We want a smell detector for airports and clinics: a dome-shaped unit that hangs on the wall, sniffs the room and warns staff when living cells in it catch an explosive or the smell of an infection. Our biologists supply four kinds of cell. Each glows green (525 nm) under blue light (470 nm) when it meets its target. They need 37 °C, darkness, no germs and 1 microlitre of fresh liquid a minute. A smell at the unit should reach them within half a minute. One filling must last 30 days, and ordinary staff should change it on the wall without tools.

It mounts on a flush wall box (DIN 49073 or BS 4662, two screws 60 mm apart). A 12 V adapter's 5.5 x 2.1 mm plug hangs in that box, and we may use 10 W. Keep it within 300 mm across, 110 mm off the wall and 2 kg. Rooms run from 18 to 28 °C. People will grab it, so it must stand a 100 N pull away from the wall anywhere on its rim. It should be quiet enough for a waiting room, say 35 dB(A) at a metre. The alarm must be visible across a room, and I don't want screws or cables in sight.

We'll build 100 a year in our own small machining and printing shop, with two people on assembly. There's no money for moulds, and we can't cast resin. Aim for about $2,500 a unit to build and $150 for the monthly refill.

The designer's answer:

**Thirty days of food, half a minute for a smell**

The cells set most of the sizes. One microlitre a minute for 30 days is 0.001 x 60 x 24 x 30 = 43 mL, so I need a 50 mL feed pouch and another for the waste. The cells live in liquid and the smell comes by air, so a PTFE membrane with 0.1 µm pores goes between them. Diffusion then limits the depth: 0.1 mm takes about 0.1² / 0.00125 mm²/s = 8 s. The four wells are therefore only 0.1 mm deep, under a membrane in a milled acrylic chip. The air's way from the hood's inlets to the chip holds about 70 mL, which adds 8 s even at half the planned litre a minute.

To read the glow I compare four photodiodes with one camera. Photodiodes are cheap, but each must sit exactly under its well, and they can't tell a dark well from a badly seated chip. A camera sees all four wells and their positions. It looks from the liquid side, because the membrane is white. One 470 nm lamp shines in at 45°, so its reflection misses the lens's glass, and a 525 nm filter covers the sensor.

**A stack that must end below 110 mm**

From the wall outward I put the foot and the electronics up to 27.5 mm, a 2 mm deck, 22 mm of optics, a 6 mm warm stage, the 6 mm chip, the air duct and the fan, whose frame ends at 86.9 mm. The covers bring it to 103.9 mm. A mirror could lay the camera on its side, but it adds an alignment for height I don't need.

The optical block and heat plate are milled aluminium, anodised black. An acetal frame keeps the stage's heat out of the block. The 3 W foil heater has a thermostat in its lead that opens at 42 °C. I have no cooler, so everything else must leave the stage below 37 °C. I estimate 1 W for the rest and 5 K/W through the housing, which puts the unheated stage near 33.5 °C in a 28 °C room.

**Moving a microlitre without opening the liquid**

A syringe of 28 mm bore needs 70 mm of stroke for 43 mL, and twice that with its rod out; the cover is 126 mm across inside. At 40 mm bore it fits, but a microlitre is then 0.8 µm of travel, and a rubber piston sticks and jumps. A peristaltic pump needs only an unbroken silicone tube, 0.5 x 1.6 mm. One turn moves about 10 µL, so it runs at a tenth of a turn a minute.

Three acetal rollers press the tube against a race that wraps it through 130°. They stand 120° apart, so one always shuts it. Stretched, the tube's two walls measure 1.02 mm; the gap is 0.75 mm, a squeeze of 27%, or 22% with the bearings' play. Printed nylon can't hold that, so bracket, bearing plate and rotor are machined aluminium and the shoe is milled acetal. The bought stepper gives 0.5 mN m x 100 x 0.7 = 35 mN m after its gearbox. I estimate that the tube takes 30, which is a thin margin.

The shoe belongs to the cartridge. Pushing the cartridge up its rails lays the tube on the rollers, and no wet joint is opened. Self-sealing couplings would open a way for germs every month. A spring presses the shoe on machined stops with 10 N, so neither rail nor latch sets the squeeze.

The refill price decides what is thrown away: chip, tubes, bubble trap, pouches and the film lid over them. The printed carrier, the shoe and the drip tray go back into use.

The air side needs a seal that survives the sliding chip. A bare sponge would be dragged, so a PTFE-coated aluminium frame rides up the chip's 30° ramp, with the sponge behind it.

**A solid hood that carries air and light**

A thin formed skin would be lighter, but it needs a forming tool and separate ducts, and would show the lamps as points. I use solid tinted acrylic. Without moulds or casting, it is turned and milled from disc and ring stock, then polished. Eight recesses open into one 15 mm ring tunnel, so a hand over one doesn't choke the inlet. No cutter reaches a closed tunnel, so the skirt is split at the tunnel's mid-height and cemented.

Channels under the ribs lead the air to a groove in the base, up a riser, through a felt filter and across the chip. The 40 mm fan comes last, so its warmth and smell leave with the used air, through a printed honeycomb dome and eight slits in the crown. I estimate 10 Pa of resistance at a litre a minute against 15 Pa from the fan. That allows an open felt and no finer filter. The fan is a slow type, 4,000 rpm, on a silicone cuff. Sixteen lamps on a ring board shine outward into the skirt.

Base, chassis, manifold, filter cap, carrier, tray and dome are sintered nylon, which needs no tooling at 100 a year. Those that guide the sample air are sealed with epoxy so they don't hold odours.

**What a hand on the rim does**

The hood twists 20° onto four lugs. A 100 N pull at 125 mm radius, in line with one lug, loads it with 100/4 + 100 x 125 / (2 x 66) = 120 N. The acrylic lip, 3.9 mm thick, sees about 6 x 120 x 2 / (13 x 3.9²) = 7 MPa, and acrylic breaks near 70.

Behind, three uneven lugs on a laser-cut stainless plate let the unit hang one way up only. With the foot's far edge as pivot, the worst lug takes about 160 N. Even at its tip that is 6 x 160 x 4.5 / (14 x 1.5²) = 137 MPa, against a yield near 205. The base's nylon under it is a weaker material, which fails near 45. A lip of 2.2 mm would see 6 x 160 x 2.9 / (14 x 2.2²) = 41 MPa, too close for a thing that hangs over people. It is 4.2 mm thick, which gives 6 x 160 x 2.9 / (14 x 4.2²) = 11 MPa. The foot's side carries the lip. At 2.7 mm it would see 6 x 160 x 4.2 / (14 x 2.7²) = 40 MPa; at 4.7 mm it sees 6 x 160 x 5.2 / (14 x 4.7²) = 16 MPa. Its bending passes into the floor. A floor of 1.5 mm would break, at 6 x 160 x 4.2 / (14 x 1.5²) = 128 MPa, and still 64 over twice the lug's width. At 5 mm it sees 6 x 160 x 5.2 / (14 x 5²) = 14 MPa. Outside the foot it also carries the hood's lug, at 6 x 120 x 10 / (14 x 5²) = 21 MPa. The plate is 6 mm thick, so that its lugs clear the lip. All this grows toward the wall, so nothing inside moves, and the hood's underside stands 7.3 mm off the wall.

Two sprung arms of the base hold the hood's twist at about 1 N m, which both hands overcome easily. So does one hand that drags the rim sideways with 1 / 0.13 = 8 N, and the hood may then fall on someone. It needs a catch that blocks the twist until a finger presses it, which costs another part. Where the finger reaches it, and how it holds the hood in each of the four positions in which it goes on, has still to be worked out. An M3 screw pins the base to the plate. Its head lies behind the cartridge, and a keel on the cartridge passes 0.5 mm over it, so the screw can't back out.

**Putting it together**

Socket, ring board and main board go into the base. Optics and pump are built on the deck. All its leads have loops, and the camera's flat cable is folded, so they all plug into the main board while the deck is held clear. Then come manifold, fan and filter. The pouches, tubes and dosed chip are joined in a sterile room and laid into the carrier as one set.

On site, the plate is screwed to the wall box, the power plug goes in, and the core is turned on and locked. Cartridge and hood follow. For a refill, staff twist off the hood, lift a latch and pull the cartridge down. Changing the filter takes a hex key for two M2 screws.

**Check against the brief**

- Size: met, 260 mm across and 103.9 mm off the wall.
- Mass: met, about 1.8 kg, most of it the solid hood.
- Wall box and plug: met, with two 4 mm holes 60 mm apart for the box's 3.5 mm screws, and a 5.5 x 2.1 mm jack behind the plate's 44 x 60 mm opening.
- 30 days: met on volume, 50 mL against 43; whether cells and pump tube last as long is to be tested. There is no flow sensor, so a blocked tube shows only in the cells. That stays open: the unit needs a flow sensor, or a sign of life that the camera can read, and neither is worked out yet.
- Smell within half a minute: about 16 s by calculation; to be tested.
- 1 microlitre a minute: to be tested, since the stepper has little torque in hand and the tube's bore varies. If it stalls, it needs a higher gear ratio.
- Darkness and no germs: to be tested. The black lid and the manifold's brim shade the chip, and the wet set stays closed.
- 37 °C in rooms of 18 to 28 °C: to be tested, at both ends.
- 10 W at 12 V: met in steady running, 1 W plus at most 3 for the heater. If heater, alarm, pump, radio, camera, fan and lamp all peak together they take 10.4 W before converter losses, so the software must keep pump steps and alarm flashes apart.
- 100 N at the rim: met by calculation for the unit itself. The base's nylon sees at most 21 MPa of 45, the plate's lugs 137 of 205; to be tested. Not shown for the wall box: a pull at the rim's side loads one of its screws with about 100 x (125 + 56) x 86 / (86² + 26²) = 193 N. What its threads and its hold in the wall can bear must be found out before release.
- A hood that stays on when people grab it: not met. A sideways drag of 8 N can turn it loose.
- Refill without tools: met.
- No screws or cables in sight: not shown yet. The outside has none with the hood on. Close up, the fan's steel screws and its leads may show through the honeycomb; to be looked at on the first unit, and blackened if they do.
- Noise and visibility of the alarm: to be tested.
- Price: not costed. Printing, cut stock and bought drives serve the build price, and the reused carrier serves the refill. Parts and shop hours have still to be priced against $2,500, and the sterile set against $150.

Two more weak spots remain. About 12% of the feed evaporates, by estimate, so the liquid is mixed thinner to allow for it. The hood's 0.3 mm gap round the air groove isn't sealed, so some used air may be drawn in again; a smoke test will show how much.

The model below still lacks the hood's catch. I won't release it for building until it has one.

design.py (build123d, millimetres) builds the pieces and their assembly, and ends with product, the parts list, where each made piece names the folder of its shop programs. Its other words: bodies: what moves as one, the first standing still; joins: how the copies of a body hold; joints: a tree, each at 0 in the pose drawn; after: joints that move first; holds_by: the pair that keeps a setting, or hand, or load; stops: copies that meet at the end of a range; followers: pushed along until they touch; springs: their two ends; cables: drawn only; order: each copy with the way it comes from, and how far; show: about six seconds of the product at work; stands: false if it is held, hung or bolted down; mounted: what a wall, door or bench holds; comes_out: pulls right out; bends: pressed aside as the other moves; limbs: a latch, tab or flap that bends as part of its piece; yearly: how many are made in a year; spec: the ratings, loads, sizes and flows of such a product; turn: leaves its place by turning; drives: what moves each axis. Part 1 of 3:

FILE: design.py
"""A wall-hung odour detector that reads living cells with a camera.

Air enters at the recesses of the clear skirt, passes a filter, sweeps the biochip's membrane and leaves by
the crown's slits. A slide-in cartridge holds the chip, its food and its waste; it is changed on the wall,
with the hood twisted off.
z = 0 is the wall, and on the wall +y is up.
"""
import functools
import math

from build123d import *
from build123d import SkipClean


ADD, CUT = Mode.ADD, Mode.SUBTRACT


def polar(radius, *angles):
    return [(radius * math.cos(math.radians(a)), radius * math.sin(math.radians(a))) for a in angles]


def corners(x, y, about=(0, 0)):
    return [(about[0] + i * x, about[1] + j * y) for i in (-1, 1) for j in (-1, 1)]


def both_sides(x, y):
    return [(-x, y), (x, y)]


# ---- Clear shell
HEIGHT = 103.9
BELL = [(79, 53), (147.5, 23), (11, 90), (8, 180)]  # crown, flare, rim above and below: radius, slope at its end
CROWN_WALL = 3
CROWN_Z = HEIGHT - BELL[0][0]
BORE_R = 65
RIBS = 8
RIB_ANGLES = [k * 360 / RIBS for k in range(RIBS)]
RECESS_R, RECESS_Z, RECESS_TOP = 91.5, 13.5, 67.5
RECESS_HALF = [(-20, 0), (-15, 13.5), (1, 20.5), (17.5, 14.8), (22.5, 0)]  # radial, across
RECESS_TAPER = (0.94, 1.04)  # size of the oval at the floor and at the top
RECESS_FLOOR_ROUND, RECESS_EDGE_ROUND = 7, 5
TUNNEL_R, TUNNEL_D, PORT_ROUND = 92, 15, 1.5
JOINT_Z = 22  # the skirt is split along the tunnel's middle so that a cutter reaches it
RING_R, CEMENT = 105, 0.05
CHANNEL_W, CHANNEL_DEEP = 8, 5  # from the tunnel to the core, under each rib
SLIT_ENDS = [(32.7, 2.7), (50.3, 1.2)]  # distance from the axis, end radius
SLIT_SIDE_R, SLIT_ROUND = 50, 0.5

# ---- The hood's bayonet and its two detents, which a twist of about 1 N m at the rim overcomes, with no tool
HOOD_LUG_ANGLES, HOOD_TURN, HOOD_PLAY = (45, 135, 225, 315), 20, 0.3
HOOD_LUG_Z, HOOD_SLOT_R, HOOD_SLOT_D, HOOD_LUG_HALF = (11.5, 14.5), 62, 12, 2.5
DETENT_TURNS = (90, 270)  # from the -y side, so that they lie left and right and bear none of the hood's weight
DETENT_X, DETENT_Y, DETENT_R, DETENT_T, DETENT_Z = (-4, 20), -57.5, 64.5, 2.5, (7.5, 12.4)  # an arm of the base, from its tip to its root
TOOTH_R, TOOTH_TOP, TOOTH_RAMP, TOOTH_FLANK, DETENT_BEND = 66.2, 15.1, 3, 40, 3.6  # 5 N bend it free, at 1.1% strain
NOTCH_W, NOTCH_R, NOTCH_TOP = 6, 68.2, 15.5

# ---- Honeycomb dome
PLAY, SLIDE_PLAY, DOME_PLAY = 0.2, 0.3, 0.4  # a side, for sintered nylon: pushed in, sliding, and over the dome's width
DOME_WALL = 1.6
DOME_R, DOME_SPHERE = BORE_R - DOME_PLAY, BELL[0][0] - CROWN_WALL - DOME_PLAY
DOME_KNEE = 15
CELL_PITCH, CELL_WEB = 2.8, 0.82  # webs as thin as nylon powder prints
CELL_FIELD = 85  # along the skin from the apex
CATCH_R, CATCH_ARC, CATCH_SEAT = 65.6, 10, 2.3  # three barbs hold the dome in the shell; a finger bends its rim free, to wash it

# ---- Base and wall plate
FOOT_R, FOOT_ROUND = 56, 1.5
BASE_R, BASE_INNER_R = BORE_R - 0.3, 59
SPIGOT_R = DOME_R - DOME_WALL - 0.3
FLOOR_Z, FLOOR_TOP = 6.3, 11.3  # foot and floor take a pull of 100 N at the rim
GROOVE_R, GROOVE_Z = 60.5, (16.9, 20.7)  # gathers the air of the eight channels
BOSS_D = 8
PLATE_T, PLATE_R, PLATE_OPENING = 6, 46, (44, 60)  # over a flush wall box, which takes the power plug
WALL_HOLES, WALL_HOLE_D, WALL_SINK_D = both_sides(30, 0), 4, 7.4  # the box's own two 3.5 screws, 60 apart: DIN 49073 and BS 4662
LUG_ANGLES, LUG_W, LUG_TIP, LUG_RISE = (90, 215, 325), 14, 50.5, 4.5
BAYONET_TURN, LUG_ENTRY = 20, 0.8
# An M3 cap screw with a locking patch pins the wall bayonet. Its head is drawn tight on its insert, flush with the deck; its tip is then
# 4.5 deep in the plate and 1.5 off the wall. A keel of the cartridge passes 0.5 over it, so it can't be left short, and can't back out.
WALL_LOCK_R, WALL_LOCK_ANGLE, WALL_LOCK_Z, WALL_LOCK_L, KEEL_GAP = 41.5, 150, 26.5, 25, 0.5
WALL_LOCK, WALL_LOCK_HOLE_D = polar(WALL_LOCK_R, WALL_LOCK_ANGLE)[0], 3.6
WALL_LOCK_FREE, WALL_LOCK_OUT = 10 * 360, 2 * WALL_LOCK_L * 360  # degrees until it clears the plate, and until it leaves its insert
JACK_AT = (0, -22)  # DC plug 5.5 x 2.1, reached through the wall plate
JACK_Z, JACK_WELL_D = 9.8, 14  # the jack's seat, in a well of the thick floor
RISER_ANGLE, RISER_R, RISER_BORE, RISER_D, RISER_TOP = 112.5, 56.5, 5, 11, 55.3
RISER = polar(RISER_R, RISER_ANGLE)[0]
SPONGE_T, SPONGE_GAP = 3, 2  # gaskets and dust filter are squeezed by a third

# ---- Boards
BOARD_T, BOARD_HOLE_D, PILOT_D = 1.6, 2.4, 1.7
MAIN_R, MAIN_Z = 47, 15.5
MAIN_SCREWS = both_sides(17, 20) + both_sides(27, -27)
LIGHT_R, LIGHT_Z, LIGHT_T = (47.6, 58.5), 12.3, 1.2
LIGHT_SCREWS, LIGHT_SOCKET = polar(52, 45, 135, 270), (52.5, 67.5)
LAMPS = 16
LAMP_ANGLES, WINDOW_W, WINDOW_Z = [(k + 0.5) * 360 / LAMPS for k in range(LAMPS)], 8, (12.5, 15.5)
CAMERA_SIDE, CAMERA_PITCH = 26, 10.2
CAMERA_SCREWS = [(-CAMERA_PITCH, -CAMERA_PITCH), (CAMERA_PITCH, CAMERA_PITCH)]
CAMERA_DOWELS = [(-CAMERA_PITCH, CAMERA_PITCH), (CAMERA_PITCH, -CAMERA_PITCH)]
AIR_BOARD_X, AIR_BOARD_W, AIR_BOARD_Y, AIR_SCREW_X, FAN_SOCKET_X = (-23, 13.5), 10, 16.2, 10.5, -18  # the fan plugs into it, from above
SOCKETS = {"stage": (-5, 27.5), "air": (-16, 34.5), "index": (39, -9), "switch": (-8, 41.3),
           "pump": (4, 41.3), "lights": (21, 33), "leak": (10.5, -23.3), "power": (-19, -17), "camera": (3, 0), "antenna": (-36.5, 6)}
STAGE_PINS = {"heater": -2.5, "lamp": 0, "thermistor": 2.5}  # three pairs in one plug of six, so that none can go into another's socket
PLUG_H = 7.3  # JST GH, upright and mated
FLAT_FOLD_X, FLAT_FOLD_R = (12, 43.5), 1.5  # 150 long and folded, so that the deck can stand on edge beside the base while it is plugged in

# ---- Chassis
DECK_Z, DECK_T, DECK_R = 27.5, 2, 62.5
DECK_TOP = DECK_Z + DECK_T
DECK_ANGLES, DECK_SCREW_R = (22.5, 157.5, 247.5, 292.5), 56.5
DECK_SCREWS, DECK_KEY_W = polar(DECK_SCREW_R, *DECK_ANGLES), 6
RAIL_X, RAIL_FRONT, RAIL_TOP = (15.3, 19.9), -35, 42.5
TONGUE_X, TONGUE_Z, TONGUE_END, OVERTRAVEL = 18, (35.5, 38.5), 20.2, 0.8  # the cartridge goes that far past its place, so that its latch drops in
POSTS, REAR_POST = both_sides(15.9, 26.5), (-10, 55)
CABLE_EYE, CABLE_EYE_Z, CABLE_EYE_SLIT = (-22, 34.4), 49.5, 1.6
WIRE_WINDOWS = [(-24.5, 14, 31.5, 45), (-11.4, 11.4, 23.5, 36), (7, 14, -32, -21.2), (41, 46, 30.5, 37.5)]
# The radio's antenna stands on a mast, 16 or more from metal and boards.
MAST_ANGLE, MAST_R, MAST_W, MAST_HEAD_Z, ANTENNA = 133, (57.5, 60.5), (-1.5, 9), (55, 63.5), (15.4, 6.4, 0.2)
COAX_HOLE, COAX_HOLE_D = polar(54.5, MAST_ANGLE + 8)[0], 5
REED_X, REED_Y, REED_Z, REED_D, REED_MAGNET = -35, (30, 40), 38.5, 2.7, (4, 2)  # 1.5 from its magnet; it closes at about 8
PUMP_RIBS, PUMP_RIB_DEEP = [((26, 28.2), (7, 50)), ((33, 35.5), (7, 46))], 5
PROBE_HALF, PROBE_Y, PROBE_Z, PROBE_ROOT, LEAK_FILM = 6.5, (-58.5, -22), (34.3, 38.3), -35, (12, 20, 0.4)

# ---- Optics and heated stage
BLOCK, BLOCK_ROUND = (30, 42, 22), 2
BLOCK_SCREWS, STAGE_SCREWS = both_sides(11, 17.5) + [(0, -17.5)], corners(11.5, 17.5)
SENSOR_ROOM, APERTURE_D = (22, 3), 8
LENS_THREAD, LENS_PITCH = 12, 0.5  # M12 x 0.5, the S-mount
FILTER_Z, EMISSION_FILTER, THREAD_Z, LENS_Z, LENS_WELL = 4, (11, 2), 5.5, 8, (18, 13.5)
LAMP_SLANT, LAMP_BORE, LAMP_STOP_D, LAMP_SEAT, LAMP_BACK = 45, 4.1, 3, 16, 22.5  # the last two from the cells
EXCITATION_FILTER, LAMP_SLEEVE = (4, 1), (4.3, 4.5, 3)  # the sleeve grips the lamp and keeps the filter on its seat
LEAD_SLOT_X, LEAD_SLOT = 7.5, (3, 8, 2)
FOCUS_SLOT, FOCUS_TAPE = (10, 6.5), (16, 12, 0.1)  # a pick turns the lens through it, with the stage on and a test chip in view
LENS_LOCK_Z = 11
M2_DEEP, DOWEL_DEEP = 5.5, 5
INSULATOR_T, HEAT_PLATE_T, HEAT_WINDOW_D, EDGE_BREAK = 3, 3, 14, 1
SAPPHIRE, SAPPHIRE_SEAT_D = (16, 1), 16.1  # carries the heat across the window to the cells
HEATER_D = (14, 22)
STAGE_Z = DECK_TOP + BLOCK[2] + INSULATOR_T
THERMOSTAT_Y, THERMISTOR_Y = 14.4, -14

# ---- Biochip
CHIP, CHIP_FLOOR_T, CHIP_ROUND, CHIP_LEAD_IN, CHIP_RAMP = (40, 30, 5.75), 0.25, 2, 1.5, 30
CHIP_Z = STAGE_Z + HEAT_PLATE_T
CHIP_BODY_Z = CHIP_Z + CHIP_FLOOR_T
CHIP_TOP = CHIP_BODY_Z + CHIP[2]
LAMP_AIM_Z = CHIP_Z + 0.5  # under the cells, since the window bends the beam upward
CHIP_PINS, CHIP_PIN_HOLE_D, PIN_SLIP_D = [(-17.4, -9), (17.4, 9)], 2.3, 2.1
AIR_WINDOW, AIR_WINDOW_ROUND, WINDOW_FLOOR = 18, 5, 0.7  # at the top of its lead-in
# The four shallow wells are dosed singly with cells in 0.05 of collagen, level with the feed channel's floor; membrane and vent plate
# are then stuck on cold. No cell lies over 0.1 from the membrane, and each well has a vent of its own width. With the feed running
# and a diffusivity of 0.00125 mm2/s, the cells have half of their steady dose after 3 s and 90% after 8 s, and clear as fast.
PORT_X, PORT_Y, PORT_D, STUB_IN = 2.5, -11.5, 1, 3
WELLS, WELL_D, WELL_DEEP = corners(PORT_X, 1.8), 0.8, 0.1
FEED_W, FEED_DEEP, FEED_Y, SUPPLY_DEEP = 1.5, 0.05, (-4, 2), 0.2  # on top, from the two risers to the bend; the supply runs underneath
# Vapour leaves only by the vents, 0.021 microlitres a minute each; the trap's bleed hole and the tubes' walls lose 0.035.
# That is 12% of the feed, which comes at 285 mOsm and leaves at 325.
VENT_PLATE, VENT_PLAY, MEMBRANE, MEMBRANE_SEAT = (14.9, 1.1), 0.05, (13, 0.1), 0.08  # the plate squeezes the membrane by a fifth

# ---- Peristaltic pump; its own x runs along the shaft from the motor's face
PUMP = (20.5, 42, 49)
# Stretched in the race, the tube's two walls are 1.02, and the play of roller and bush opens the gap by 0.045. With the shoe on its stops
# they are squeezed by 22%, and by 15% if each is 0.05 under size. A thick tube lifts the shoe against its spring, at about 8 N.
TUBE_D, TUBE_BORE, STRETCHED_D, BARB_D, TUBE_GAP = 1.6, 0.5, 1.49, 0.9, 0.75
ROLLER_D, ROLLER_L, ROLLER_BORE, ROLLER_R, ROLLER_ANGLES = 5, 3, 2.06, 6, (30, 150, 270)
ROTOR_D, ROTOR_HUB_D, ROTOR_X, ROTOR_GROOVE = 18, 6.4, (4.4, 12.5), (7.85, 11.15)
SHAFT_D, SHAFT_FLAT, SHAFT_L, ROTOR_BORE, ROTOR_BORE_END = 3, 1, 10, 3.02, 11
JOURNAL_D, JOURNAL_END, SET_SCREW_X, MAGNET_ANGLE, ROTOR_LEAD_IN = 2.95, 17.5, 6.15, 210, 0.5
RACE_R, RACE_WRAP, TUBE_RUN = ROLLER_R + ROLLER_D / 2 + TUBE_GAP, 65, 12.5  # wrap and run: each side of the middle
HORN_BEND = (TUBE_RUN - (RACE_R - STRETCHED_D / 2) * math.sin(math.radians(RACE_WRAP))) / (1 + math.sin(math.radians(RACE_WRAP)))
# The tube's two stops bear on the shoe's back and take the rollers' drag. They are 42 apart, so that off the pump the tube
# lies taut in the horns' grooves (43.5), straight across the race; the rotor stretches it into the race (48.5).
TUBE_STOP, HORN_Z, HORN_LEAD_IN, GUIDE_W = (3.2, 2), 14.3, 1, 1.8
CHEEK_T, CHEEK_Y, CHEEK_TOP = 4, (-8.5, 6.5), 15.5
FOOT_Z, FOOT_T = DECK_TOP - PUMP[2], 4.5
BEARER_X, BEARER_TOP, BEARER_Y = (13.4, 17.4), 9, (-5.5, 3.5)  # the plate floats on its two screws, finds the journal, and is then tightened
BEARER_NOSE = (-9.5, 1.5)  # the shoe's second stop, level with the shaft: y, and half its height
BEARER_Z, BEARER_SCREW_Z, BEARER_HOLE_D = FOOT_Z + 0.3, FOOT_Z + 2.4, 2.6
PUMP_FOOT_SCREWS = [(x, sum(CHEEK_Y) / 2) for x in (2.5, 10)]
MOTOR_SCREW_R, MOTOR_BOSS_D, MOTOR_GRIP, MOTOR_THREAD, BUSH_D = 4.5, 4, 2.4, 2.1, 4.5
HALL_Z, HALL_POCKET = 6.2, (4.3, 3.7, 1.2)  # width, lower end, depth
STOP_PIN_Z, STOP_PIN_DEEP, STOP_HOLE_D, PIN_SINK_D = (-8.5, 12.5), 4.5, (2.06, 2.15), 3  # the lower pin locates the shoe, the upper keeps it from turning
# The shoe floats on two shoulder screws in the carrier. Its spring presses it on bracket and bearing plate with 10 N, and still with
# 7 N if the cartridge is 2 short; under the hood it can't be over 1.5 short.
SHOE_BACK, SHOE_GAP, SHOE_STROKE, SHOE_TOE_HALF = -12.5, 1, 2, 6
SHOE_SCREW_X, SHOE_SCREW_Z, SHOE_SCREW_DEEP = 7, 8.5, 4.6
SPRING_X, SPRING_SEAT, SPRING_D, SPRING_WIRE, SPRING_COILS, SPRING_L, SPRING_FREE = 9, 1, 8, 0.7, 4, 7, 14.5
TUBE_X, TUBE_Z = PUMP[0] + sum(ROTOR_GROOVE) / 2, PUMP[2] + TUBE_RUN

# ---- Cartridge
# Chip, trap, tubes and pouches are one closed sterile set, which is laid in under a film lid; carrier, shoe and tray are used again.
THIN_WALL, POCKET_X, POCKET_R, POCKET_BACK_T = 1.5, 20.2, 61.5, 2
POCKET_Y, SHOE_SHOULDER = (-36, PUMP[1] + SHOE_BACK - SHOE_GAP), SHOE_GAP + POCKET_BACK_T + SHOE_STROKE
SPRING_AT = (PUMP[0] + SPRING_X, PUMP[1] + SHOE_BACK + SPRING_SEAT - SPRING_L, PUMP[2])
CHIP_FLOAT = 0.3  # over the ledges and under the lid, so that the seal frame presses the chip on the heat plate
POCKET_Z, LID_T = (32, CHIP_TOP + CHIP_FLOAT), 0.5  # the black lid shuts the pockets, and keeps the room's light from the chip
LEDGE_Z, LEDGE_T, PIN_SEAT, BRIDGE_Y, BRIDGE_T = CHIP_Z - CHIP_FLOAT, 6, 4, (-38.5, -22), 2
# On the wall each pocket is a funnel: the pump's race drips into one by a window, and both drain into the tray.
PUMP_WINDOW_X, DRAIN_Z, TUBE_NOTCH_W = (37, 48), (36.5, 62), 2.4
DRAIN_X = (PUMP[0] + SHOE_SCREW_X - 3, PUMP[0] + SHOE_SCREW_X + 3)  # the driver reaches the shoe's screws through it
TRAY_CROWN, TRAY_SCREWS = (55, 72), both_sides(8, -25.5)  # radius and height of its top; it holds 54 mL, more than a pouch
FEED_BACK, WASTE_BACK, POUCH_TOP, POUCH_FILM = 21.5, 23, 60.5, 0.3
FEED_SPOUT_Y, FOLD_W = (-33.4, -28), 3  # its mouth is at the pouch's lowest face, so that gas stays above it; the film folds over the tube
TRAP_AT, TRAP_D, TRAP_H, BARB_L = (15.3, -31), 9, 6.2, 3.5
WASTE_SPOUT = (-26, -29)
# An arm of the carrier snaps behind the pump's bracket and takes the push of the shoe's spring; a finger lifts it with 3 N, at 0.9% strain.
LATCH_X, LATCH_Y, LATCH_T, LATCH_HOOK, LATCH_RAMP, LATCH_BEND = (20.4, 26.4), (22, 24.5, 54), 2.4, 1.3, 30, 4  # y: foot, root, tip
LATCH_Z = PUMP[2] + CHEEK_TOP + SLIDE_PLAY
TRAVEL = 45

# ---- Air manifold, filter and fan
SNOUT_Z, SNOUT_HALF, SNOUT_TOP = POCKET_Z[1] + LID_T + SLIDE_PLAY, 14, 73.2
BRIM_HALF, BRIM_LIP = 19.8, (21.3, 22.3)  # laps over the cartridge's lid and down behind the chip: a light trap
DUCT_HALF, DUCT_Z, BAFFLE_T, EAR_T = 7, (68.7, 71.7), 2, 3
# Nothing slides on the sponge: it is the spring, 18 N, of a rigid PTFE-coated frame that rises and falls on the manifold's spigot.
# The chip's ramp lifts the frame by 1, and the frame's sides bridge the chip's window. Its drag, 2 N, goes into the spigot.
CHIP_GASKET, GASKET_ROUND, SEAL_FRAME_T, SEAL_FRAME_EDGE, SPIGOT_Z = 24, 8, 2, 0.3, CHIP_TOP + 0.4
GASKET_TOP, MANIFOLD_Z = CHIP_TOP + SEAL_FRAME_T + SPONGE_GAP, RISER_TOP + SPONGE_GAP
FILTER_AT, FILTER_D, FILTER_SEAT_Z, FILTER_OPEN_D = (0, 36.5), 25, 63.5, 22  # filter and ducts take about 10 Pa at 1 L/min; the fan gives 15
FILTER_WELL_D, FILTER_WELL_TOP, CAP_T, CAP_SCREWS = 28.6, 74.5, 2, both_sides(16.5, 40)
FAN_AT, FAN_TRAY_TOP, CUFF_T, FAN_WASHER_T, SQUEEZED = (0, -10), 75.7, 1.5, 1, 0.8  # the screws' shoulders set the squeeze
FAN_S, FAN_T, FAN_P, FAN_HOLE, FAN_BORE, FAN_HUB, FAN_BLADES, FAN_ARM, FAN_WIRE = 40, 10, 32, 3.5, 37.4, 21, 7, 2, 0.8
FAN_SCREWS, FAN_SHOULDER = corners(FAN_P / 2, FAN_P / 2, FAN_AT), 12
FAN_TOP = FAN_TRAY_TOP + CUFF_T * SQUEEZED + FAN_T

# ---- Standard parts
CLEAR = {1.6: 1.8, 2: 2.4, 3: 3.4}
SINK_D, HEAD_SUNK = 4.6, 0.06  # countersink for ISO 10642 M2
INSERT_L = {2: 3, 3: 4}
SHOULDER_D, SHOULDER_THREAD = 3, 3.8  # shoulder screws with an M2 thread
DOWEL_D, DOWEL_L, DOWEL_FIT = 2.02, 8, 2  # oversize pins in H7 holes: 0.01 to 0.02 tight


# ---- Features that many pieces share; each works on the part being built

def rod(d, z0, z1, at=((0, 0),), mode=ADD, plane=Plane.XY):
    """Bosses, or holes, from z0 to z1."""
    with BuildSketch(plane.offset(z0)) as outline:
        with Locations(*at):
            Circle(d / 2)
    extrude(outline.sketch, amount=z1 - z0, mode=mode)


def slab(x, y, z, radius=0, mode=ADD, turns=(0,)):
    """A pad, or a pocket, over the ranges x, y and z, repeated at angles about the z axis."""
    with BuildSketch(Plane.XY.offset(min(z))) as outline:
        with Locations(*[Rot(0, 0, a) * Pos(sum(x) / 2, sum(y) / 2) for a in turns]):
            if radius:
                RectangleRounded(abs(x[1] - x[0]), abs(y[1] - y[0]), radius)
            else:
                Rectangle(abs(x[1] - x[0]), abs(y[1] - y[0]))
    extrude(outline.sketch, amount=abs(z[1] - z[0]), mode=mode)


def link(a, b, width, z, mode=ADD):
    """A round-ended web, or duct, from a to b."""
    with BuildSketch(Plane.XY.offset(z[0])) as outline:
        SlotCenterPoint(((a[0] + b[0]) / 2, (a[1] + b[1]) / 2), b, width)
    extrude(outline.sketch, amount=z[1] - z[0], mode=mode)


def turned(points, mode=ADD, at=Location()):
    """A half section (radius, z), revolved."""
    with BuildPart(mode=Mode.PRIVATE) as body:
        with BuildSketch(Plane.XZ):
            Polygon(*points, align=None)
        revolve()
    add(at * body.part, mode=mode)


def prism(points, plane, start, end, mode=ADD):
    """A polygon on that plane, extruded from start to end along its normal."""
    with BuildSketch(plane.offset(start)) as outline:
        Polygon(*points, align=None)
    extrude(outline.sketch, amount=end - start, dir=plane.z_dir, mode=mode)


def insert_holes(size, face, at, way=-1):
    """Holes for heat-set inserts, 1.5 deeper than the insert."""
    rod(size + 1, face, face + way * (INSERT_L[size] + 1.5), at, CUT)


def drilled(d, deep, at, point=118):
    """A blind drilled hole that goes down from the place at."""
    turned([(0, 0), (d / 2, 0), (d / 2, -deep), (0, -deep - d / 2 / math.tan(math.radians(point / 2)))], CUT, at)


def tapped_m2(deep, at):
    drilled(1.6, deep + 1.2, at)
    turned([(0, 0), (1, 0), (1, -deep), (0, -deep)], CUT, at)


def countersunk_m2(through, at):
    turned([(0, 0), (SINK_D / 2, 0), (CLEAR[2] / 2, (CLEAR[2] - SINK_D) / 2), (CLEAR[2] / 2, -through), (0, -through)], CUT, at)


def span(half):
    return (-half, half)


def times(side, pair):
    return tuple(side * v for v in pair)


FLIP = Rot(180, 0, 0)
ALONG_X = Rot(0, 90, 0)
ALONG_Y = Rot(-90, 0, 0)
ACROSS_Y = Plane((0, 0, 0), (1, 0, 0), (0, 1, 0))


# ---- Hood

def bell_arcs():
    """The outline from the apex to the underside: start, middle and end of each tangent arc."""
    r, z, slope, arcs = 0, HEIGHT, 0, []
    for radius, end in BELL:
        signed = math.copysign(radius, end - slope)
        cr, cz = r - signed * math.sin(math.radians(slope)), z - signed * math.cos(math.radians(slope))
        arcs.append([(cr + signed * math.sin(math.radians(a)), cz + signed * math.cos(math.radians(a))) for a in (slope, (slope + end) / 2, end)])
        (r, z), slope = arcs[-1][-1], end
    return arcs


UNDER_Z = bell_arcs()[-1][-1][1]


def cap_points(sphere, radius):
    """Three points of a cap about the crown's centre, from a cylinder of that radius to the axis."""
    slope = math.asin(radius / sphere)
    return [(sphere * math.sin(a), CROWN_Z + sphere * math.cos(a)) for a in (slope, slope / 2, 0)]


def recess_oval(size):
    """The outline of a recess, on the x axis."""
    return Spline(*[(RECESS_R + x * size, y * size) for x, y in RECESS_HALF + [(x, -y) for x, y in RECESS_HALF[-2:0:-1]]], periodic=True)


@functools.cache
def recess():
    """The room of one oval recess."""
    with BuildPart(mode=Mode.PRIVATE) as room:
        for z, size in zip((RECESS_Z, RECESS_TOP), RECESS_TAPER):
            with BuildSketch(Plane.XY.offset(z)):
                with BuildLine():
                    add(recess_oval(size))
                make_face()
        loft()
        fillet(room.faces().sort_by(Axis.Z)[0].edges(), RECESS_FLOOR_ROUND)
    return room.part


@functools.cache
def airway():
    """The room of the eight recesses and of the ring tunnel that joins them, blended at its sixteen ports."""
    oval = recess()
    with BuildPart(mode=Mode.PRIVATE) as room:
        with PolarLocations(0, RIBS, 180 / RIBS):
            add(oval)
        with Locations((0, 0, JOINT_Z)):
            Torus(TUNNEL_R, TUNNEL_D / 2)
        fillet(room.faces().filter_by(GeomType.TORUS).edges().filter_by(GeomType.BSPLINE), PORT_ROUND)
    return room.part


def bell():
    """The solid bell with its softly rounded recesses."""
    arcs, room = bell_arcs(), airway()
    with BuildPart(mode=Mode.PRIVATE) as body:
        with BuildSketch(Plane.XZ):
            with BuildLine():
                for arc in arcs:
                    ThreePointArc(*arc)
                Polyline(arcs[-1][-1], (0, UNDER_Z), (0, HEIGHT))
            make_face()
        revolve()
        add(room, mode=CUT)
        flare = body.faces().filter_by(GeomType.TORUS).sort_by(SortBy.AREA)[-1]
        fillet([edge for wire in flare.inner_wires() for edge in wire.edges()], RECESS_EDGE_ROUND)
    return body.part


def slit_outline():
    """A drop: two round ends joined by tangent arcs."""
    (x0, r0), (x1, r1) = SLIT_ENDS
    along = ((SLIT_SIDE_R - r0) ** 2 - (SLIT_SIDE_R - r1) ** 2 + (x1 - x0) ** 2) / (2 * (x1 - x0))
    centre = Vector(x0 + along, -math.sqrt((SLIT_SIDE_R - r0) ** 2 - along ** 2))
    a, middle, b = (centre + (Vector(x, 0) - centre).normalized() * SLIT_SIDE_R for x in (x0, (x0 + x1) / 2, x1))
    with BuildSketch(mode=Mode.PRIVATE) as drop:
        with BuildLine():
            ThreePointArc((a.X, -a.Y), (x0 - r0, 0), a)
            ThreePointArc(a, middle, b)
            ThreePointArc(b, (x1 + r1, 0), (b.X, -b.Y))
            ThreePointArc((b.X, -b.Y), (middle.X, -middle.Y), (a.X, -a.Y))
        make_face()
    return drop.sketch


def shell_inside():
    """Half section of the shell's underside, from the ring's seat up to the bore."""
    seat, shoulder = RING_R + CEMENT, JOINT_Z + CATCH_SEAT
    return [(seat, UNDER_Z), (seat, JOINT_Z), (CATCH_R + DOME_PLAY, JOINT_Z), (CATCH_R + DOME_PLAY, shoulder),
            (BORE_R + 0.5, shoulder), (BORE_R, shoulder + 0.5)]


def make_shell():
    skin, drop = bell(), slit_outline()
    crown = cap_points(BELL[0][0] - CROWN_WALL, BORE_R)
    with BuildPart() as shell:
        add(skin)
        with BuildSketch(Plane.XZ):
            with BuildLine():
                Polyline(crown[-1], (0, UNDER_Z), *shell_inside(), crown[0])
                ThreePointArc(*crown)
            make_face()
        revolve(mode=CUT)
        with BuildSketch(Plane.XY.offset(crown[0][1])):
            with PolarLocations(0, RIBS):
                add(drop)
        extrude(amount=HEIGHT, mode=CUT)
        top = shell.faces().filter_by(GeomType.SPHERE).sort_by(lambda face: face.bounding_box().max.Z)[-1]
        fillet(top.edges().filter_by(GeomType.BSPLINE), SLIT_ROUND)
    return shell.part


def bayonet_slots(width, start, end, z, mode):
    """A round-ended arc at each of the hood's lugs, from start to end degrees off its middle."""
    with BuildSketch(Plane.XY.offset(z[0])) as outline:
        with Locations(*[Rot(0, 0, a) for a in HOOD_LUG_ANGLES]):
            SlotArc(Edge.make_three_point_arc(*polar(HOOD_SLOT_R, start, (start + end) / 2, end)), width)
    extrude(outline.sketch, amount=z[1] - z[0], mode=mode)


def make_skirt_ring():
    room = airway()
    with BuildPart() as ring:
        turned([(BORE_R + 1, UNDER_Z), (RING_R, UNDER_Z), (RING_R, JOINT_Z - 0.5), (RING_R - 0.5, JOINT_Z), (BORE_R, JOINT_Z), (BORE_R, UNDER_Z + 1)])
        add(room, mode=CUT)
        slab((BORE_R - 5, TUNNEL_R), span(CHANNEL_W / 2), (JOINT_Z - CHANNEL_DEEP, JOINT_Z), 0, CUT, RIB_ANGLES)
        # bayonet: a groove over each lip, the way in to it, and a notch for the detents in each of the four positions
        lip, first = HOOD_LUG_Z[0] - HOOD_PLAY, -HOOD_TURN - HOOD_LUG_HALF
        bayonet_slots(HOOD_SLOT_D, first, HOOD_LUG_HALF, (lip, HOOD_LUG_Z[1]), CUT)
        bayonet_slots(HOOD_SLOT_D, first, HOOD_LUG_HALF - HOOD_TURN, (UNDER_Z, lip), CUT)
        slab((BORE_R - 5, NOTCH_R), span(NOTCH_W / 2), (UNDER_Z, NOTCH_TOP), 2, CUT, RIB_ANGLES[::2])
    return ring.part


KNEE_SLOPE = math.asin((DOME_R - DOME_KNEE) / (DOME_SPHERE - DOME_KNEE))


def dome_skin(run, depth=0):
    """Radius, height and slope of the dome, so far along its outside from the apex and so deep in its wall."""
    crown, knee = DOME_SPHERE * KNEE_SLOPE, DOME_KNEE * (math.pi / 2 - KNEE_SLOPE)
    upper = min(run, crown) / DOME_SPHERE
    slope = upper + min(max(run - crown, 0), knee) / DOME_KNEE
    return ((DOME_SPHERE - DOME_KNEE) * math.sin(upper) + (DOME_KNEE - depth) * math.sin(slope),
            CROWN_Z + (DOME_SPHERE - DOME_KNEE) * math.cos(upper) + (DOME_KNEE - depth) * math.cos(slope) - max(run - crown - knee, 0), slope)


def honeycomb_cell(x, y):
    """A cell of the flat honeycomb, draped over the dome: it narrows so that its webs keep their width."""
    run, bearing = math.hypot(x, y), math.degrees(math.atan2(y, x))
    r, z, slope = dome_skin(run)
    along = math.dist(*[dome_skin(abs(run - CELL_PITCH / 2) + k * CELL_PITCH, DOME_WALL)[:2] for k in (0, 1)])
    across = CELL_PITCH * dome_skin(run, DOME_WALL)[0] / run if run else along
    plane = Plane(Rot(0, 0, bearing) * Pos(r, 0, z) * Rot(0, math.degrees(slope), 0))
    hexagon = polar(1 / math.sqrt(3), *[30 + 60 * k - bearing for k in range(6)])
    return Face(Wire.make_polygon([plane.from_local_coords((u * (along - CELL_WEB), v * (across - CELL_WEB))) for u, v in hexagon]))


def honeycomb_sector():
    """A twelfth of the dome with its cells."""
    lattice = [(CELL_PITCH * (i + j / 2), CELL_PITCH * j * math.sqrt(3) / 2) for i in range(round(CELL_FIELD / CELL_PITCH) + 1) for j in range(i + 1)]
    crown, knee = DOME_SPHERE * KNEE_SLOPE, DOME_KNEE * (math.pi / 2 - KNEE_SLOPE)
    outer, inner = ([dome_skin(run, depth)[:2] for run in (0, crown / 2, crown, crown + knee / 2, crown + knee)] for depth in (0, DOME_WALL))
    with BuildPart(mode=Mode.PRIVATE) as sector:
        with BuildSketch(Plane.XZ):
            with BuildLine():
                for skin in (outer, inner):
                    ThreePointArc(*skin[:3])
                    ThreePointArc(*skin[2:])
                Line(outer[0], inner[0])
                Polyline(inner[-1], (inner[-1][0], JOINT_Z + 0.6), (inner[-1][0] + 0.6, JOINT_Z), (DOME_R, JOINT_Z), outer[-1])
            make_face()
        revolve(revolution_arc=30)
        extrude([honeycomb_cell(*p) for p in lattice if math.hypot(*p) < CELL_FIELD], amount=DOME_WALL + 0.3, both=True, mode=CUT)
    return sector.part


def make_dome():
    def on_cut(face):
        return any(all(abs(v.Y * c - v.X * s) < 1e-4 for v in face.vertices()) for c, s in polar(1, 0, 30))

    skin = [face for face in honeycomb_sector().faces() if not on_cut(face)]
    skin = Compound(skin + Compound(skin).mirror(Plane.XZ).faces())
    whole = Solid(Shell([face for k in range(6) for face in skin.rotate(Axis.Z, 60 * k).faces()]))
    with BuildPart() as barbs:
        with BuildSketch(Plane.XZ.rotated((0, 0, 30 - CATCH_ARC / 2))):
            Polygon((DOME_R - 0.5, JOINT_Z), (CATCH_R, JOINT_Z), (CATCH_R, JOINT_Z + 0.9), (DOME_R - 0.5, JOINT_Z + 3.4), align=None)
        barb = revolve(revolution_arc=CATCH_ARC, mode=Mode.PRIVATE)
        with PolarLocations(0, 3):
            add(barb)
    with SkipClean():
        return whole.fuse(*barbs.solids())


# ---- Base

def wall_plate_blank():
    with BuildSketch(mode=Mode.PRIVATE) as blank:
        with Locations(*[Rot(0, 0, a) * Pos(LUG_TIP / 2, 0) for a in LUG_ANGLES]):
            RectangleRounded(LUG_TIP, LUG_W, 1)
        Circle(PLATE_R)
        RectangleRounded(*PLATE_OPENING, 12, mode=CUT)
        with Locations((0, PLATE_OPENING[1] / 2)):
            Rectangle(6, 6, 45, mode=CUT)  # points up
        with Locations(*WALL_HOLES):
            Circle(WALL_HOLE_D / 2, mode=CUT)
    return blank.sketch


def make_wall_plate():
    with BuildPart() as plate:
        extrude(wall_plate_blank(), amount=PLATE_T)
        turned([(PLATE_R, 0), (FOOT_R, 0), (FOOT_R, LUG_RISE), (PLATE_R, LUG_RISE)], CUT)
        for x, y in WALL_HOLES:
            turned([(0, 0), (WALL_SINK_D / 2, 0), (0, -WALL_SINK_D / 2)], CUT, Pos(x, y, PLATE_T))
        rod(WALL_LOCK_HOLE_D, 0, PLATE_T, [WALL_LOCK], CUT)
    return plate.part


def hood_lugs():
    with BuildPart(mode=Mode.PRIVATE) as lugs:
        bayonet_slots(HOOD_SLOT_D - 2 * HOOD_PLAY, *span(HOOD_LUG_HALF), HOOD_LUG_Z, ADD)
        chamfer(lugs.edges().filter_by(Plane.XY), 0.4)
        rod(2 * (BASE_R - DOME_WALL / 2), *HOOD_LUG_Z, mode=CUT)
    return lugs.part


def hood_detent():
    """An arm in the base's wall, on the -y side. Its tooth has a ramp on top for the hood going on, and a flank each way for its turn.
    The flanks run down into the arm, so the notch's edge meets a slope wherever the hood lies in its play."""
    (tip, root), half, inner = DETENT_X, NOTCH_W / 2 - 0.25, DETENT_R - DETENT_T
    slope = math.tan(math.radians(TOOTH_FLANK))
    crest, foot = half - (TOOTH_R - BORE_R) / slope, BORE_R + (tip + half) * slope
    with BuildPart(mode=Mode.PRIVATE) as tooth:
        prism([(tip, -inner), (tip, -foot), (-crest, -TOOTH_R), (crest, -TOOTH_R), (-tip, -foot), (-tip, -inner)], Plane.XY, DETENT_Z[0], TOOTH_TOP)
        prism([(0.2 - BASE_R, TOOTH_TOP), (-TOOTH_R, TOOTH_TOP), (-TOOTH_R, TOOTH_TOP - TOOTH_RAMP)], Plane.YZ, -NOTCH_W, NOTCH_W, CUT)
    with BuildPart(mode=Mode.PRIVATE) as detent:
        rod(2 * DETENT_R, *DETENT_Z)
        rod(2 * inner, *DETENT_Z, mode=CUT)
        slab((tip, root + 6), (-BORE_R, 0), DETENT_Z, mode=Mode.INTERSECT)
        add(tooth.part)
    return detent.part


def make_base():
    socket_r, skin_r, shelf_z = PLATE_R + 0.4, BASE_R - DOME_WALL, GROOVE_Z[0] - 1.2
    lug_x, side, lip_z = (PLATE_R - 2, LUG_TIP + 0.8), LUG_W / 2 + 0.05, LUG_RISE - SLIDE_PLAY
    window = [(-side, 0), (side + LUG_ENTRY, 0), (side + LUG_ENTRY, lip_z - 0.6), (side + LUG_ENTRY + 1, lip_z), (-side, lip_z)]
    lugs, detent = hood_lugs(), hood_detent()
    with BuildPart() as base:
        turned([(0, FLOOR_Z), (socket_r, FLOOR_Z), (socket_r, 0.5), (socket_r + 0.5, 0), (FOOT_R, 0), (FOOT_R, FLOOR_Z),
                (BASE_R, FLOOR_Z), (BASE_R, JOINT_Z - 0.3), (BASE_R - 0.3, JOINT_Z), (SPIGOT_R, JOINT_Z), (SPIGOT_R, DECK_Z - 0.8),
                (SPIGOT_R - 0.8, DECK_Z), (BASE_INNER_R, DECK_Z), (BASE_INNER_R, shelf_z), (skin_r, shelf_z), (skin_r, FLOOR_TOP), (0, FLOOR_TOP)])
        fillet(base.edges().group_by(Axis.Z)[0].sort_by(SortBy.RADIUS)[-1], FOOT_ROUND)
        # bayonet: a channel over each lip, and the window by which the lug comes in
        slab(lug_x, span(side), (lip_z, FLOOR_Z), 0, CUT, [a - k * BAYONET_TURN / 2 for a in LUG_ANGLES for k in range(3)])
        for angle in LUG_ANGLES:
            prism(window, Plane.YZ.rotated((0, 0, angle - BAYONET_TURN)), *lug_x, CUT)
        rod(BOSS_D, FLOOR_TOP, WALL_LOCK_Z, [WALL_LOCK])
        rod(CLEAR[3], 0, WALL_LOCK_Z, [WALL_LOCK], CUT)
        insert_holes(3, WALL_LOCK_Z, [WALL_LOCK])
        # the hood's lugs, each with a pad behind the wall, and its detents
        add(lugs)
        slab((BASE_INNER_R + 0.5, skin_r + 0.5), span(7), (FLOOR_TOP, shelf_z), turns=HOOD_LUG_ANGLES)
        slab((DETENT_X[0] - 1.2, DETENT_X[1]), (-BORE_R, DETENT_Y), (FLOOR_Z, shelf_z), 0, CUT, DETENT_TURNS)
        with Locations(*[Rot(0, 0, a) for a in DETENT_TURNS]):
            add(detent)
        # bosses for chassis, boards and the riser
        rod(BOSS_D, FLOOR_TOP, DECK_Z, DECK_SCREWS)
        rod(RISER_D, FLOOR_TOP, DECK_Z, [RISER])
        rod(5.4, FLOOR_TOP, MAIN_Z, MAIN_SCREWS)
        rod(5.4, FLOOR_TOP, LIGHT_Z, LIGHT_SCREWS)
        slab((BASE_INNER_R, SPIGOT_R - 1), span(DECK_KEY_W / 2), (DECK_Z, DECK_TOP), turns=[0, 180])
        insert_holes(3, DECK_Z, DECK_SCREWS)
        rod(PILOT_D, MAIN_Z, MAIN_Z - 6, MAIN_SCREWS, CUT)
        rod(PILOT_D, LIGHT_Z, LIGHT_Z - 5.9, LIGHT_SCREWS, CUT)
        rod(8.3, FLOOR_Z, FLOOR_TOP, [JACK_AT], CUT)
        rod(JACK_WELL_D, FLOOR_Z, JACK_Z, [JACK_AT], CUT)
        # air: ring groove, its window into the riser, and the gasket's seat
        turned([(GROOVE_R, GROOVE_Z[0]), (BORE_R, GROOVE_Z[0]), (BORE_R, GROOVE_Z[1]), (GROOVE_R, GROOVE_Z[1])], CUT)
        rod(RISER_BORE, GROOVE_Z[0], DECK_Z, [RISER], CUT)
        slab((RISER_R, BASE_R), span(RISER_BORE / 2), GROOVE_Z, 0, CUT, [RISER_ANGLE])
        slab((RISER_R - RISER_D, BASE_R), span(RISER_D / 2 + PLAY), (DECK_Z - SPONGE_GAP, DECK_Z), 0, CUT, [RISER_ANGLE])
        # windows for the light ring
        slab((BASE_INNER_R, BORE_R), span(WINDOW_W / 2), WINDOW_Z, 0, CUT, LAMP_ANGLES)
    return base.part


def make_main_board():
    with BuildPart() as board:
        rod(2 * MAIN_R, 0, BOARD_T)
        rod(BOARD_HOLE_D, 0, BOARD_T, MAIN_SCREWS, CUT)
        rod(11, 0, BOARD_T, [JACK_AT], CUT)
        link(WALL_LOCK, *polar(MAIN_R, WALL_LOCK_ANGLE), BOSS_D + 1, (0, BOARD_T), CUT)
    return board.part


def make_light_ring():
    with BuildPart() as ring:
        rod(2 * LIGHT_R[1], 0, LIGHT_T)
        rod(2 * LIGHT_R[0], 0, LIGHT_T, mode=CUT)
        rod(BOARD_HOLE_D, 0, LIGHT_T, LIGHT_SCREWS, CUT)
        for d, radius, angles in ((BOSS_D, DECK_SCREW_R, DECK_ANGLES), (RISER_D, RISER_R, [RISER_ANGLE])):
            for boss, rim in zip(polar(radius, *angles), polar(BASE_R, *angles)):
                link(boss, rim, d + 0.6, (0, LIGHT_T), CUT)
    return ring.part


def make_riser_gasket():
    with BuildPart() as gasket:
        rod(RISER_D - PLAY, 0, SPONGE_T)
        rod(RISER_BORE, 0, SPONGE_T, mode=CUT)
    return gasket.part


# ---- Chassis

def make_chassis():
    low, high = TONGUE_Z[0] - SLIDE_PLAY, TONGUE_Z[1] + SLIDE_PLAY
    with BuildPart() as chassis:
        rod(2 * DECK_R, DECK_Z, DECK_TOP)
        rod(6.5, DECK_Z, DECK_TOP, [WALL_LOCK], CUT)
        slab((BASE_INNER_R - PLAY, BASE_R), span(DECK_KEY_W / 2 + PLAY), (DECK_Z, DECK_TOP), 0, CUT, [0, 180])
        slab(span(CAMERA_SIDE / 2 + 0.6), span(CAMERA_SIDE / 2 + 0.6), (DECK_Z, DECK_TOP), 2, CUT)
        for x0, x1, y0, y1 in WIRE_WINDOWS:
            slab((x0, x1), (y0, y1), (DECK_Z, DECK_TOP), 2, CUT)
        # rails with a funnel at the mouth of each groove
        for side in (-1, 1):
            slab(times(side, RAIL_X), (RAIL_FRONT, POSTS[0][1]), (DECK_TOP, RAIL_TOP))
            prism([(RAIL_FRONT, low - 1.5), (RAIL_FRONT + 4, low), (TONGUE_END + OVERTRAVEL, low), (TONGUE_END + OVERTRAVEL, high), (RAIL_FRONT + 4, high), (RAIL_FRONT, high + 1.5)],
                  Plane.YZ, side * (TONGUE_X - SLIDE_PLAY), side * RAIL_X[1], CUT)
            slab(span(5), times(side, (BLOCK[1] / 2 + PLAY, BLOCK[1] / 2 + 1.6)), (DECK_TOP, DECK_TOP + 1.2))  # locates the optical block
        # posts for the manifold, with the riser and an open eye that the leads are laid into
        rod(BOSS_D, DECK_TOP, SNOUT_Z, POSTS)
        rod(BOSS_D, DECK_TOP, MANIFOLD_Z, [REAR_POST])
        link(REAR_POST, RISER, 3, (DECK_TOP, RISER_TOP - 3))
        rod(RISER_D, DECK_TOP, RISER_TOP, [RISER])
        rod(RISER_BORE, DECK_Z, RISER_TOP, [RISER], CUT)
        link(POSTS[0], (CABLE_EYE[0] + 3, CABLE_EYE[1] - 1), 3, (CABLE_EYE_Z, CABLE_EYE_Z + 3))
        rod(8.4, CABLE_EYE_Z, CABLE_EYE_Z + 3, [CABLE_EYE])
        rod(5.6, CABLE_EYE_Z, CABLE_EYE_Z + 3, [CABLE_EYE], CUT)
        link(CABLE_EYE, (CABLE_EYE[0] - 6, CABLE_EYE[1]), CABLE_EYE_SLIT, (CABLE_EYE_Z, CABLE_EYE_Z + 3), CUT)
        insert_holes(3, SNOUT_Z, POSTS)
        insert_holes(3, MANIFOLD_Z, [REAR_POST])
        # the antenna's mast, and the hole for its cable
        slab(MAST_R, MAST_W, (DECK_TOP, MAST_HEAD_Z[0]), turns=[MAST_ANGLE])
        slab(MAST_R, span(MAST_W[1]), MAST_HEAD_Z, turns=[MAST_ANGLE])
        rod(COAX_HOLE_D, DECK_Z, DECK_TOP, [COAX_HOLE], CUT)
        # the leak film's tongue, which dips into the drip tray; the reed switch's seat; a fence and ribs that take the cartridge's push
        prism([(PROBE_Y[1], DECK_TOP), (PROBE_Y[1], PROBE_Z[1]), (PROBE_Y[0], PROBE_Z[1]), (PROBE_Y[0], PROBE_Z[0] + 1), (PROBE_Y[0] + 2, PROBE_Z[0]),
               (PROBE_ROOT, PROBE_Z[0]), (PROBE_ROOT, DECK_TOP)], Plane.YZ, *span(PROBE_HALF))
        slab((REED_X - 3, REED_X + 3), (REED_Y[0], REED_Y[1] - 3), (DECK_TOP, REED_Z + 3))
        rod(REED_D + PLAY, *REED_Y, [(REED_X, -REED_Z)], CUT, ACROSS_Y)
        slab((PUMP[0], PUMP[0] + BEARER_X[0]), (PUMP[1] + CHEEK_Y[1], PUMP[1] + CHEEK_Y[1] + 2), (DECK_TOP, DECK_TOP + 3))
        for x, y in PUMP_RIBS:
            slab(x, y, (DECK_Z - PUMP_RIB_DEEP, DECK_Z))
        rod(CLEAR[3], DECK_Z, DECK_TOP, DECK_SCREWS, CUT)
        rod(CLEAR[2], DECK_Z, DECK_TOP, BLOCK_SCREWS + [(PUMP[0] + x, PUMP[1] + y) for x, y in PUMP_FOOT_SCREWS], CUT)
    return chassis.part


# ---- Optics and stage

LAMP_AXIS = Pos(0, 0, LAMP_AIM_Z - DECK_TOP) * Rot(LAMP_SLANT, 0, 0)  # +z points from the lamp at the cells


def make_optical_block():
    w, d, h = BLOCK
    with BuildPart() as block:
        slab(span(w / 2), span(d / 2), (0, h), BLOCK_ROUND)
        rod(SENSOR_ROOM[0], 0, SENSOR_ROOM[1], mode=CUT)
        rod(APERTURE_D, 0, h, mode=CUT)
        rod(LENS_THREAD - LENS_PITCH, FILTER_Z, h, mode=CUT)
        rod(LENS_THREAD, THREAD_Z, h, mode=CUT)
        rod(LENS_WELL[0], LENS_WELL[1], h, mode=CUT)
        rod(LAMP_STOP_D, -LAMP_SEAT, -5, mode=CUT, plane=Plane(LAMP_AXIS))
        rod(LAMP_BORE, -2 * LAMP_SEAT - 2, -LAMP_SEAT, mode=CUT, plane=Plane(LAMP_AXIS))
        for x in span(LEAD_SLOT_X):
            link((x, d / 2 - LEAD_SLOT[1]), (x, d), LEAD_SLOT[0], (h - LEAD_SLOT[2], h), CUT)
        link((0, 0), (0, -d / 2), FOCUS_SLOT[0], (h - FOCUS_SLOT[1], h), CUT)
        rod(2, 0, w / 2, [(0, LENS_LOCK_Z)], CUT, Plane.YZ)
        for x, y in STAGE_SCREWS:
            tapped_m2(M2_DEEP, Pos(x, y, h))
        for x, y in BLOCK_SCREWS + CAMERA_SCREWS:
            tapped_m2(M2_DEEP, Pos(x, y) * FLIP)
        for x, y in CAMERA_DOWELS:
            drilled(DOWEL_FIT, DOWEL_DEEP + 0.6, Pos(x, y) * FLIP)
    return block.part


def make_camera_board():
    with BuildPart() as board:
        slab(span(CAMERA_SIDE / 2), span(CAMERA_SIDE / 2), (0, BOARD_T), 2)
        rod(CLEAR[2] - 0.2, 0, BOARD_T, CAMERA_SCREWS, CUT)
        rod(PIN_SLIP_D, 0, BOARD_T, CAMERA_DOWELS, CUT)
    return board.part

def make_insulator():
    with BuildPart() as frame:
        slab(span(BLOCK[0] / 2), span(BLOCK[1] / 2), (0, INSULATOR_T), BLOCK_ROUND)
        slab(span(LEAD_SLOT_X + 1.2), span(BLOCK[1] / 2 - 3), (0, INSULATOR_T), 1.5, CUT)
        rod(HEATER_D[1] + 1, 0, INSULATOR_T, mode=CUT)
        rod(CLEAR[2], 0, INSULATOR_T, STAGE_SCREWS, CUT)
    return frame.part


def make_heat_plate():
    with BuildPart() as plate:
        slab(span(BLOCK[0] / 2), span(BLOCK[1] / 2), (0, HEAT_PLATE_T), BLOCK_ROUND)
        chamfer(plate.edges().group_by(Axis.Z)[-1], EDGE_BREAK)  # the chip rides up on it
        rod(HEAT_WINDOW_D, 0, HEAT_PLATE_T, mode=CUT)
        rod(SAPPHIRE_SEAT_D, HEAT_PLATE_T - SAPPHIRE[1], HEAT_PLATE_T, mode=CUT)
        for x, y in STAGE_SCREWS:
            countersunk_m2(HEAT_PLATE_T, Pos(x, y, HEAT_PLATE_T))
    return plate.part


# ---- Pump

def bracket_section():
    """The bracket's L, in x and z."""
    top = FOOT_Z + FOOT_T
    return [(0, FOOT_Z), (BEARER_X[0], FOOT_Z), (BEARER_X[0], top), (CHEEK_T, top), (CHEEK_T, CHEEK_TOP), (0, CHEEK_TOP)]


def make_pump_bracket():
    with BuildPart() as bracket:
        prism(bracket_section(), Plane.XZ, -CHEEK_Y[1], -CHEEK_Y[0])
        rod(MOTOR_BOSS_D + 0.05, 0, CHEEK_T, mode=CUT, plane=Plane.YZ)
        screws = [(0, z) for z in span(MOTOR_SCREW_R)]
        rod(CLEAR[1.6], 0, CHEEK_T, screws, CUT, Plane.YZ)
        rod(3.4, MOTOR_GRIP, CHEEK_T, screws, CUT, Plane.YZ)
        tapped_m2(M2_DEEP, Pos(*PUMP_FOOT_SCREWS[0], FOOT_Z) * FLIP)
        rod(2, FOOT_Z, FOOT_Z + FOOT_T, PUMP_FOOT_SCREWS[1:], CUT)
        for y in BEARER_Y:
            tapped_m2(M2_DEEP, Pos(BEARER_X[0], y, BEARER_SCREW_Z) * ALONG_X)
        for z in STOP_PIN_Z:
            drilled(DOWEL_FIT, STOP_PIN_DEEP + 0.6, Pos(CHEEK_T / 2, CHEEK_Y[0], z) * Rot(90, 0, 0))
    return bracket.part


def make_bearing_plate():
    (front, back), (nose, half) = CHEEK_Y, BEARER_NOSE
    with BuildPart() as plate:
        prism([(back, BEARER_Z), (back, BEARER_TOP), (front, BEARER_TOP), (nose, half), (nose, -half), (front, BEARER_Z)], Plane.YZ, *BEARER_X)
        fillet(plate.edges().filter_by(Axis.X).group_by(Axis.Z)[-1], 3)
        rod(BUSH_D, *BEARER_X, mode=CUT, plane=Plane.YZ)
        with BuildSketch(Plane.YZ.offset(BEARER_X[0])):
            with Locations((0, BEARER_TOP)):
                RectangleRounded(HALL_POCKET[0], 2 * (BEARER_TOP - HALL_POCKET[1]), 1)
        extrude(amount=HALL_POCKET[2], mode=CUT)
        rod(BEARER_HOLE_D, *BEARER_X, [(y, BEARER_SCREW_Z) for y in BEARER_Y], CUT, Plane.YZ)
    return plate.part


def rotor_section():
    r, hub, journal, (x0, x1), (g0, g1) = ROTOR_D / 2, ROTOR_HUB_D / 2, JOURNAL_D / 2, ROTOR_X, ROTOR_GROOVE
    groove = [(r, g0 - ROTOR_LEAD_IN), (r - ROTOR_LEAD_IN, g0), (hub, g0), (hub, g1), (r - ROTOR_LEAD_IN, g1), (r, g1 + ROTOR_LEAD_IN)]
    return [(0, x0), (r, x0), *groove, (r, x1), (journal, x1), (journal, JOURNAL_END - 0.4), (journal - 0.4, JOURNAL_END), (0, JOURNAL_END)]


def make_pump_rotor():
    with BuildPart() as rotor:
        turned(rotor_section())
        drilled(ROTOR_BORE, ROTOR_BORE_END - ROTOR_X[0], Pos(0, 0, ROTOR_X[0]) * FLIP)
        rod(DOWEL_FIT, *ROTOR_X, polar(ROLLER_R, *ROLLER_ANGLES), CUT)
        rod(2.05, ROTOR_GROOVE[1], ROTOR_X[1], polar(ROLLER_R, MAGNET_ANGLE), CUT)
        rod(2, 0, ROTOR_D, [(0, -SET_SCREW_X)], CUT, ACROSS_Y)
    return rotor.part


def make_roller():
    with BuildPart() as roller:
        rod(ROLLER_D, 0, ROLLER_L)
        rod(ROLLER_BORE, 0, ROLLER_L, mode=CUT)
    return roller.part


def race_line(off):
    """The tube's line round the shoe in y and z, from the lower run to the upper, moved off toward the shoe: three arcs."""
    centre, (c, s) = RACE_R - STRETCHED_D / 2, polar(1, RACE_WRAP)[0]
    y, z, bend = -(centre + HORN_BEND) * c, (centre + HORN_BEND) * s, HORN_BEND - off
    touch = (-(centre + off) * c, (centre + off) * s)
    upper = [touch, (y + bend, z), (y, z + bend)]
    return [[(a, -b) for a, b in upper[::-1]], [(touch[0], -touch[1]), (-centre - off, 0), touch], upper]


def shoe_outline():
    """The shoe in y and z: from the back round the lower horn, the race, and round the upper horn to the back."""
    upper = [(-HORN_LEAD_IN, math.sqrt(RACE_R ** 2 - HORN_LEAD_IN ** 2)), (0, RACE_R + HORN_LEAD_IN / 2), (0, HORN_Z), (SHOE_BACK, HORN_Z)]
    lower = [(y, -z) for y, z in upper[::-1]]
    return lower, [lower[-1], (-RACE_R, 0), upper[0]], upper


def make_pump_shoe():
    (lower, race, upper), horn = shoe_outline(), race_line(STRETCHED_D / 2)[-1]
    with BuildPart() as shoe:
        with BuildSketch(Plane.YZ.offset(ROTOR_X[0])):
            with BuildLine():
                Polyline(*upper, *lower)
                ThreePointArc(*race)
            make_face()
        extrude(amount=ROTOR_X[1] - ROTOR_X[0], dir=(1, 0, 0))
        for side in (-1, 1):  # the groove that leads the tube round each horn
            touch, top, run = [(y, side * z) for y, z in horn]
            with BuildSketch(Plane.YZ.offset((sum(ROTOR_GROOVE) - GUIDE_W) / 2)):
                with BuildLine():
                    ThreePointArc(touch, top, run)
                    Polyline(run, (SHOE_BACK, run[1]), (SHOE_BACK, side * CHEEK_TOP), (1, side * CHEEK_TOP), (1, 0), touch)
                make_face()
            extrude(amount=GUIDE_W, dir=(1, 0, 0), mode=CUT)
        # a stop on each side of the race, the guide holes, and the spring's seat
        slab((0, ROTOR_X[0]), (SHOE_BACK, CHEEK_Y[0]), (-HORN_Z, CHEEK_TOP))
        slab((ROTOR_X[1], BEARER_X[1]), (SHOE_BACK, BEARER_NOSE[0]), span(SHOE_TOE_HALF))
        for z, d in zip(STOP_PIN_Z, STOP_HOLE_D):
            rod(d, SHOE_BACK, CHEEK_Y[0], [(CHEEK_T / 2, -z)], CUT, ACROSS_Y)
            turned([(0, 0), (PIN_SINK_D / 2, 0), (0, -PIN_SINK_D / 2)], CUT, Pos(CHEEK_T / 2, CHEEK_Y[0], z) * ALONG_Y)
        rod(SPRING_D + 2 * PLAY, SHOE_BACK, SHOE_BACK + SPRING_SEAT, [(SPRING_X, 0)], CUT, ACROSS_Y)
        for z in span(SHOE_SCREW_Z):
            tapped_m2(SHOE_SCREW_DEEP, Pos(SHOE_SCREW_X, SHOE_BACK, z) * Rot(90, 0, 0))
    return shoe.part


def make_shoe_spring():
    return disc(SPRING_D, SPRING_L, SPRING_D - 2 * SPRING_WIRE)


# ---- Cartridge

def pocket_outline(side, inset, back):
    with BuildSketch(mode=Mode.PRIVATE) as outline:
        Circle(POCKET_R - inset)
        with Locations((side * (POCKET_X + inset + POCKET_R / 2), (POCKET_Y[0] + inset + back) / 2)):
            Rectangle(POCKET_R, back - POCKET_Y[0] - inset, mode=Mode.INTERSECT)
        fillet(outline.vertices().filter_by(lambda v: abs(v.X) > POCKET_X + 10), 7 - inset)
    return outline.sketch


def latch_section():
    """The latch in y and z: its foot in the pocket's corner, the arm, and the hook, whose lead-in runs out to the tip for the finger."""
    (foot, root, tip), hook, low = LATCH_Y, PUMP[1] + CHEEK_Y[1], LATCH_Z - SLIDE_PLAY - LATCH_HOOK
    nose = low + (tip - hook - 0.8) * math.tan(math.radians(LATCH_RAMP))
    return [(foot, POUCH_TOP), (POCKET_Y[1], POUCH_TOP), (POCKET_Y[1], POCKET_Z[1]), (root, POCKET_Z[1]), (root, LATCH_Z), (hook, LATCH_Z), (hook, low),
            (hook + 0.8, low), (tip, nose), (tip, LATCH_Z + LATCH_T - 0.6), (tip - 0.6, LATCH_Z + LATCH_T), (foot, LATCH_Z + LATCH_T)]
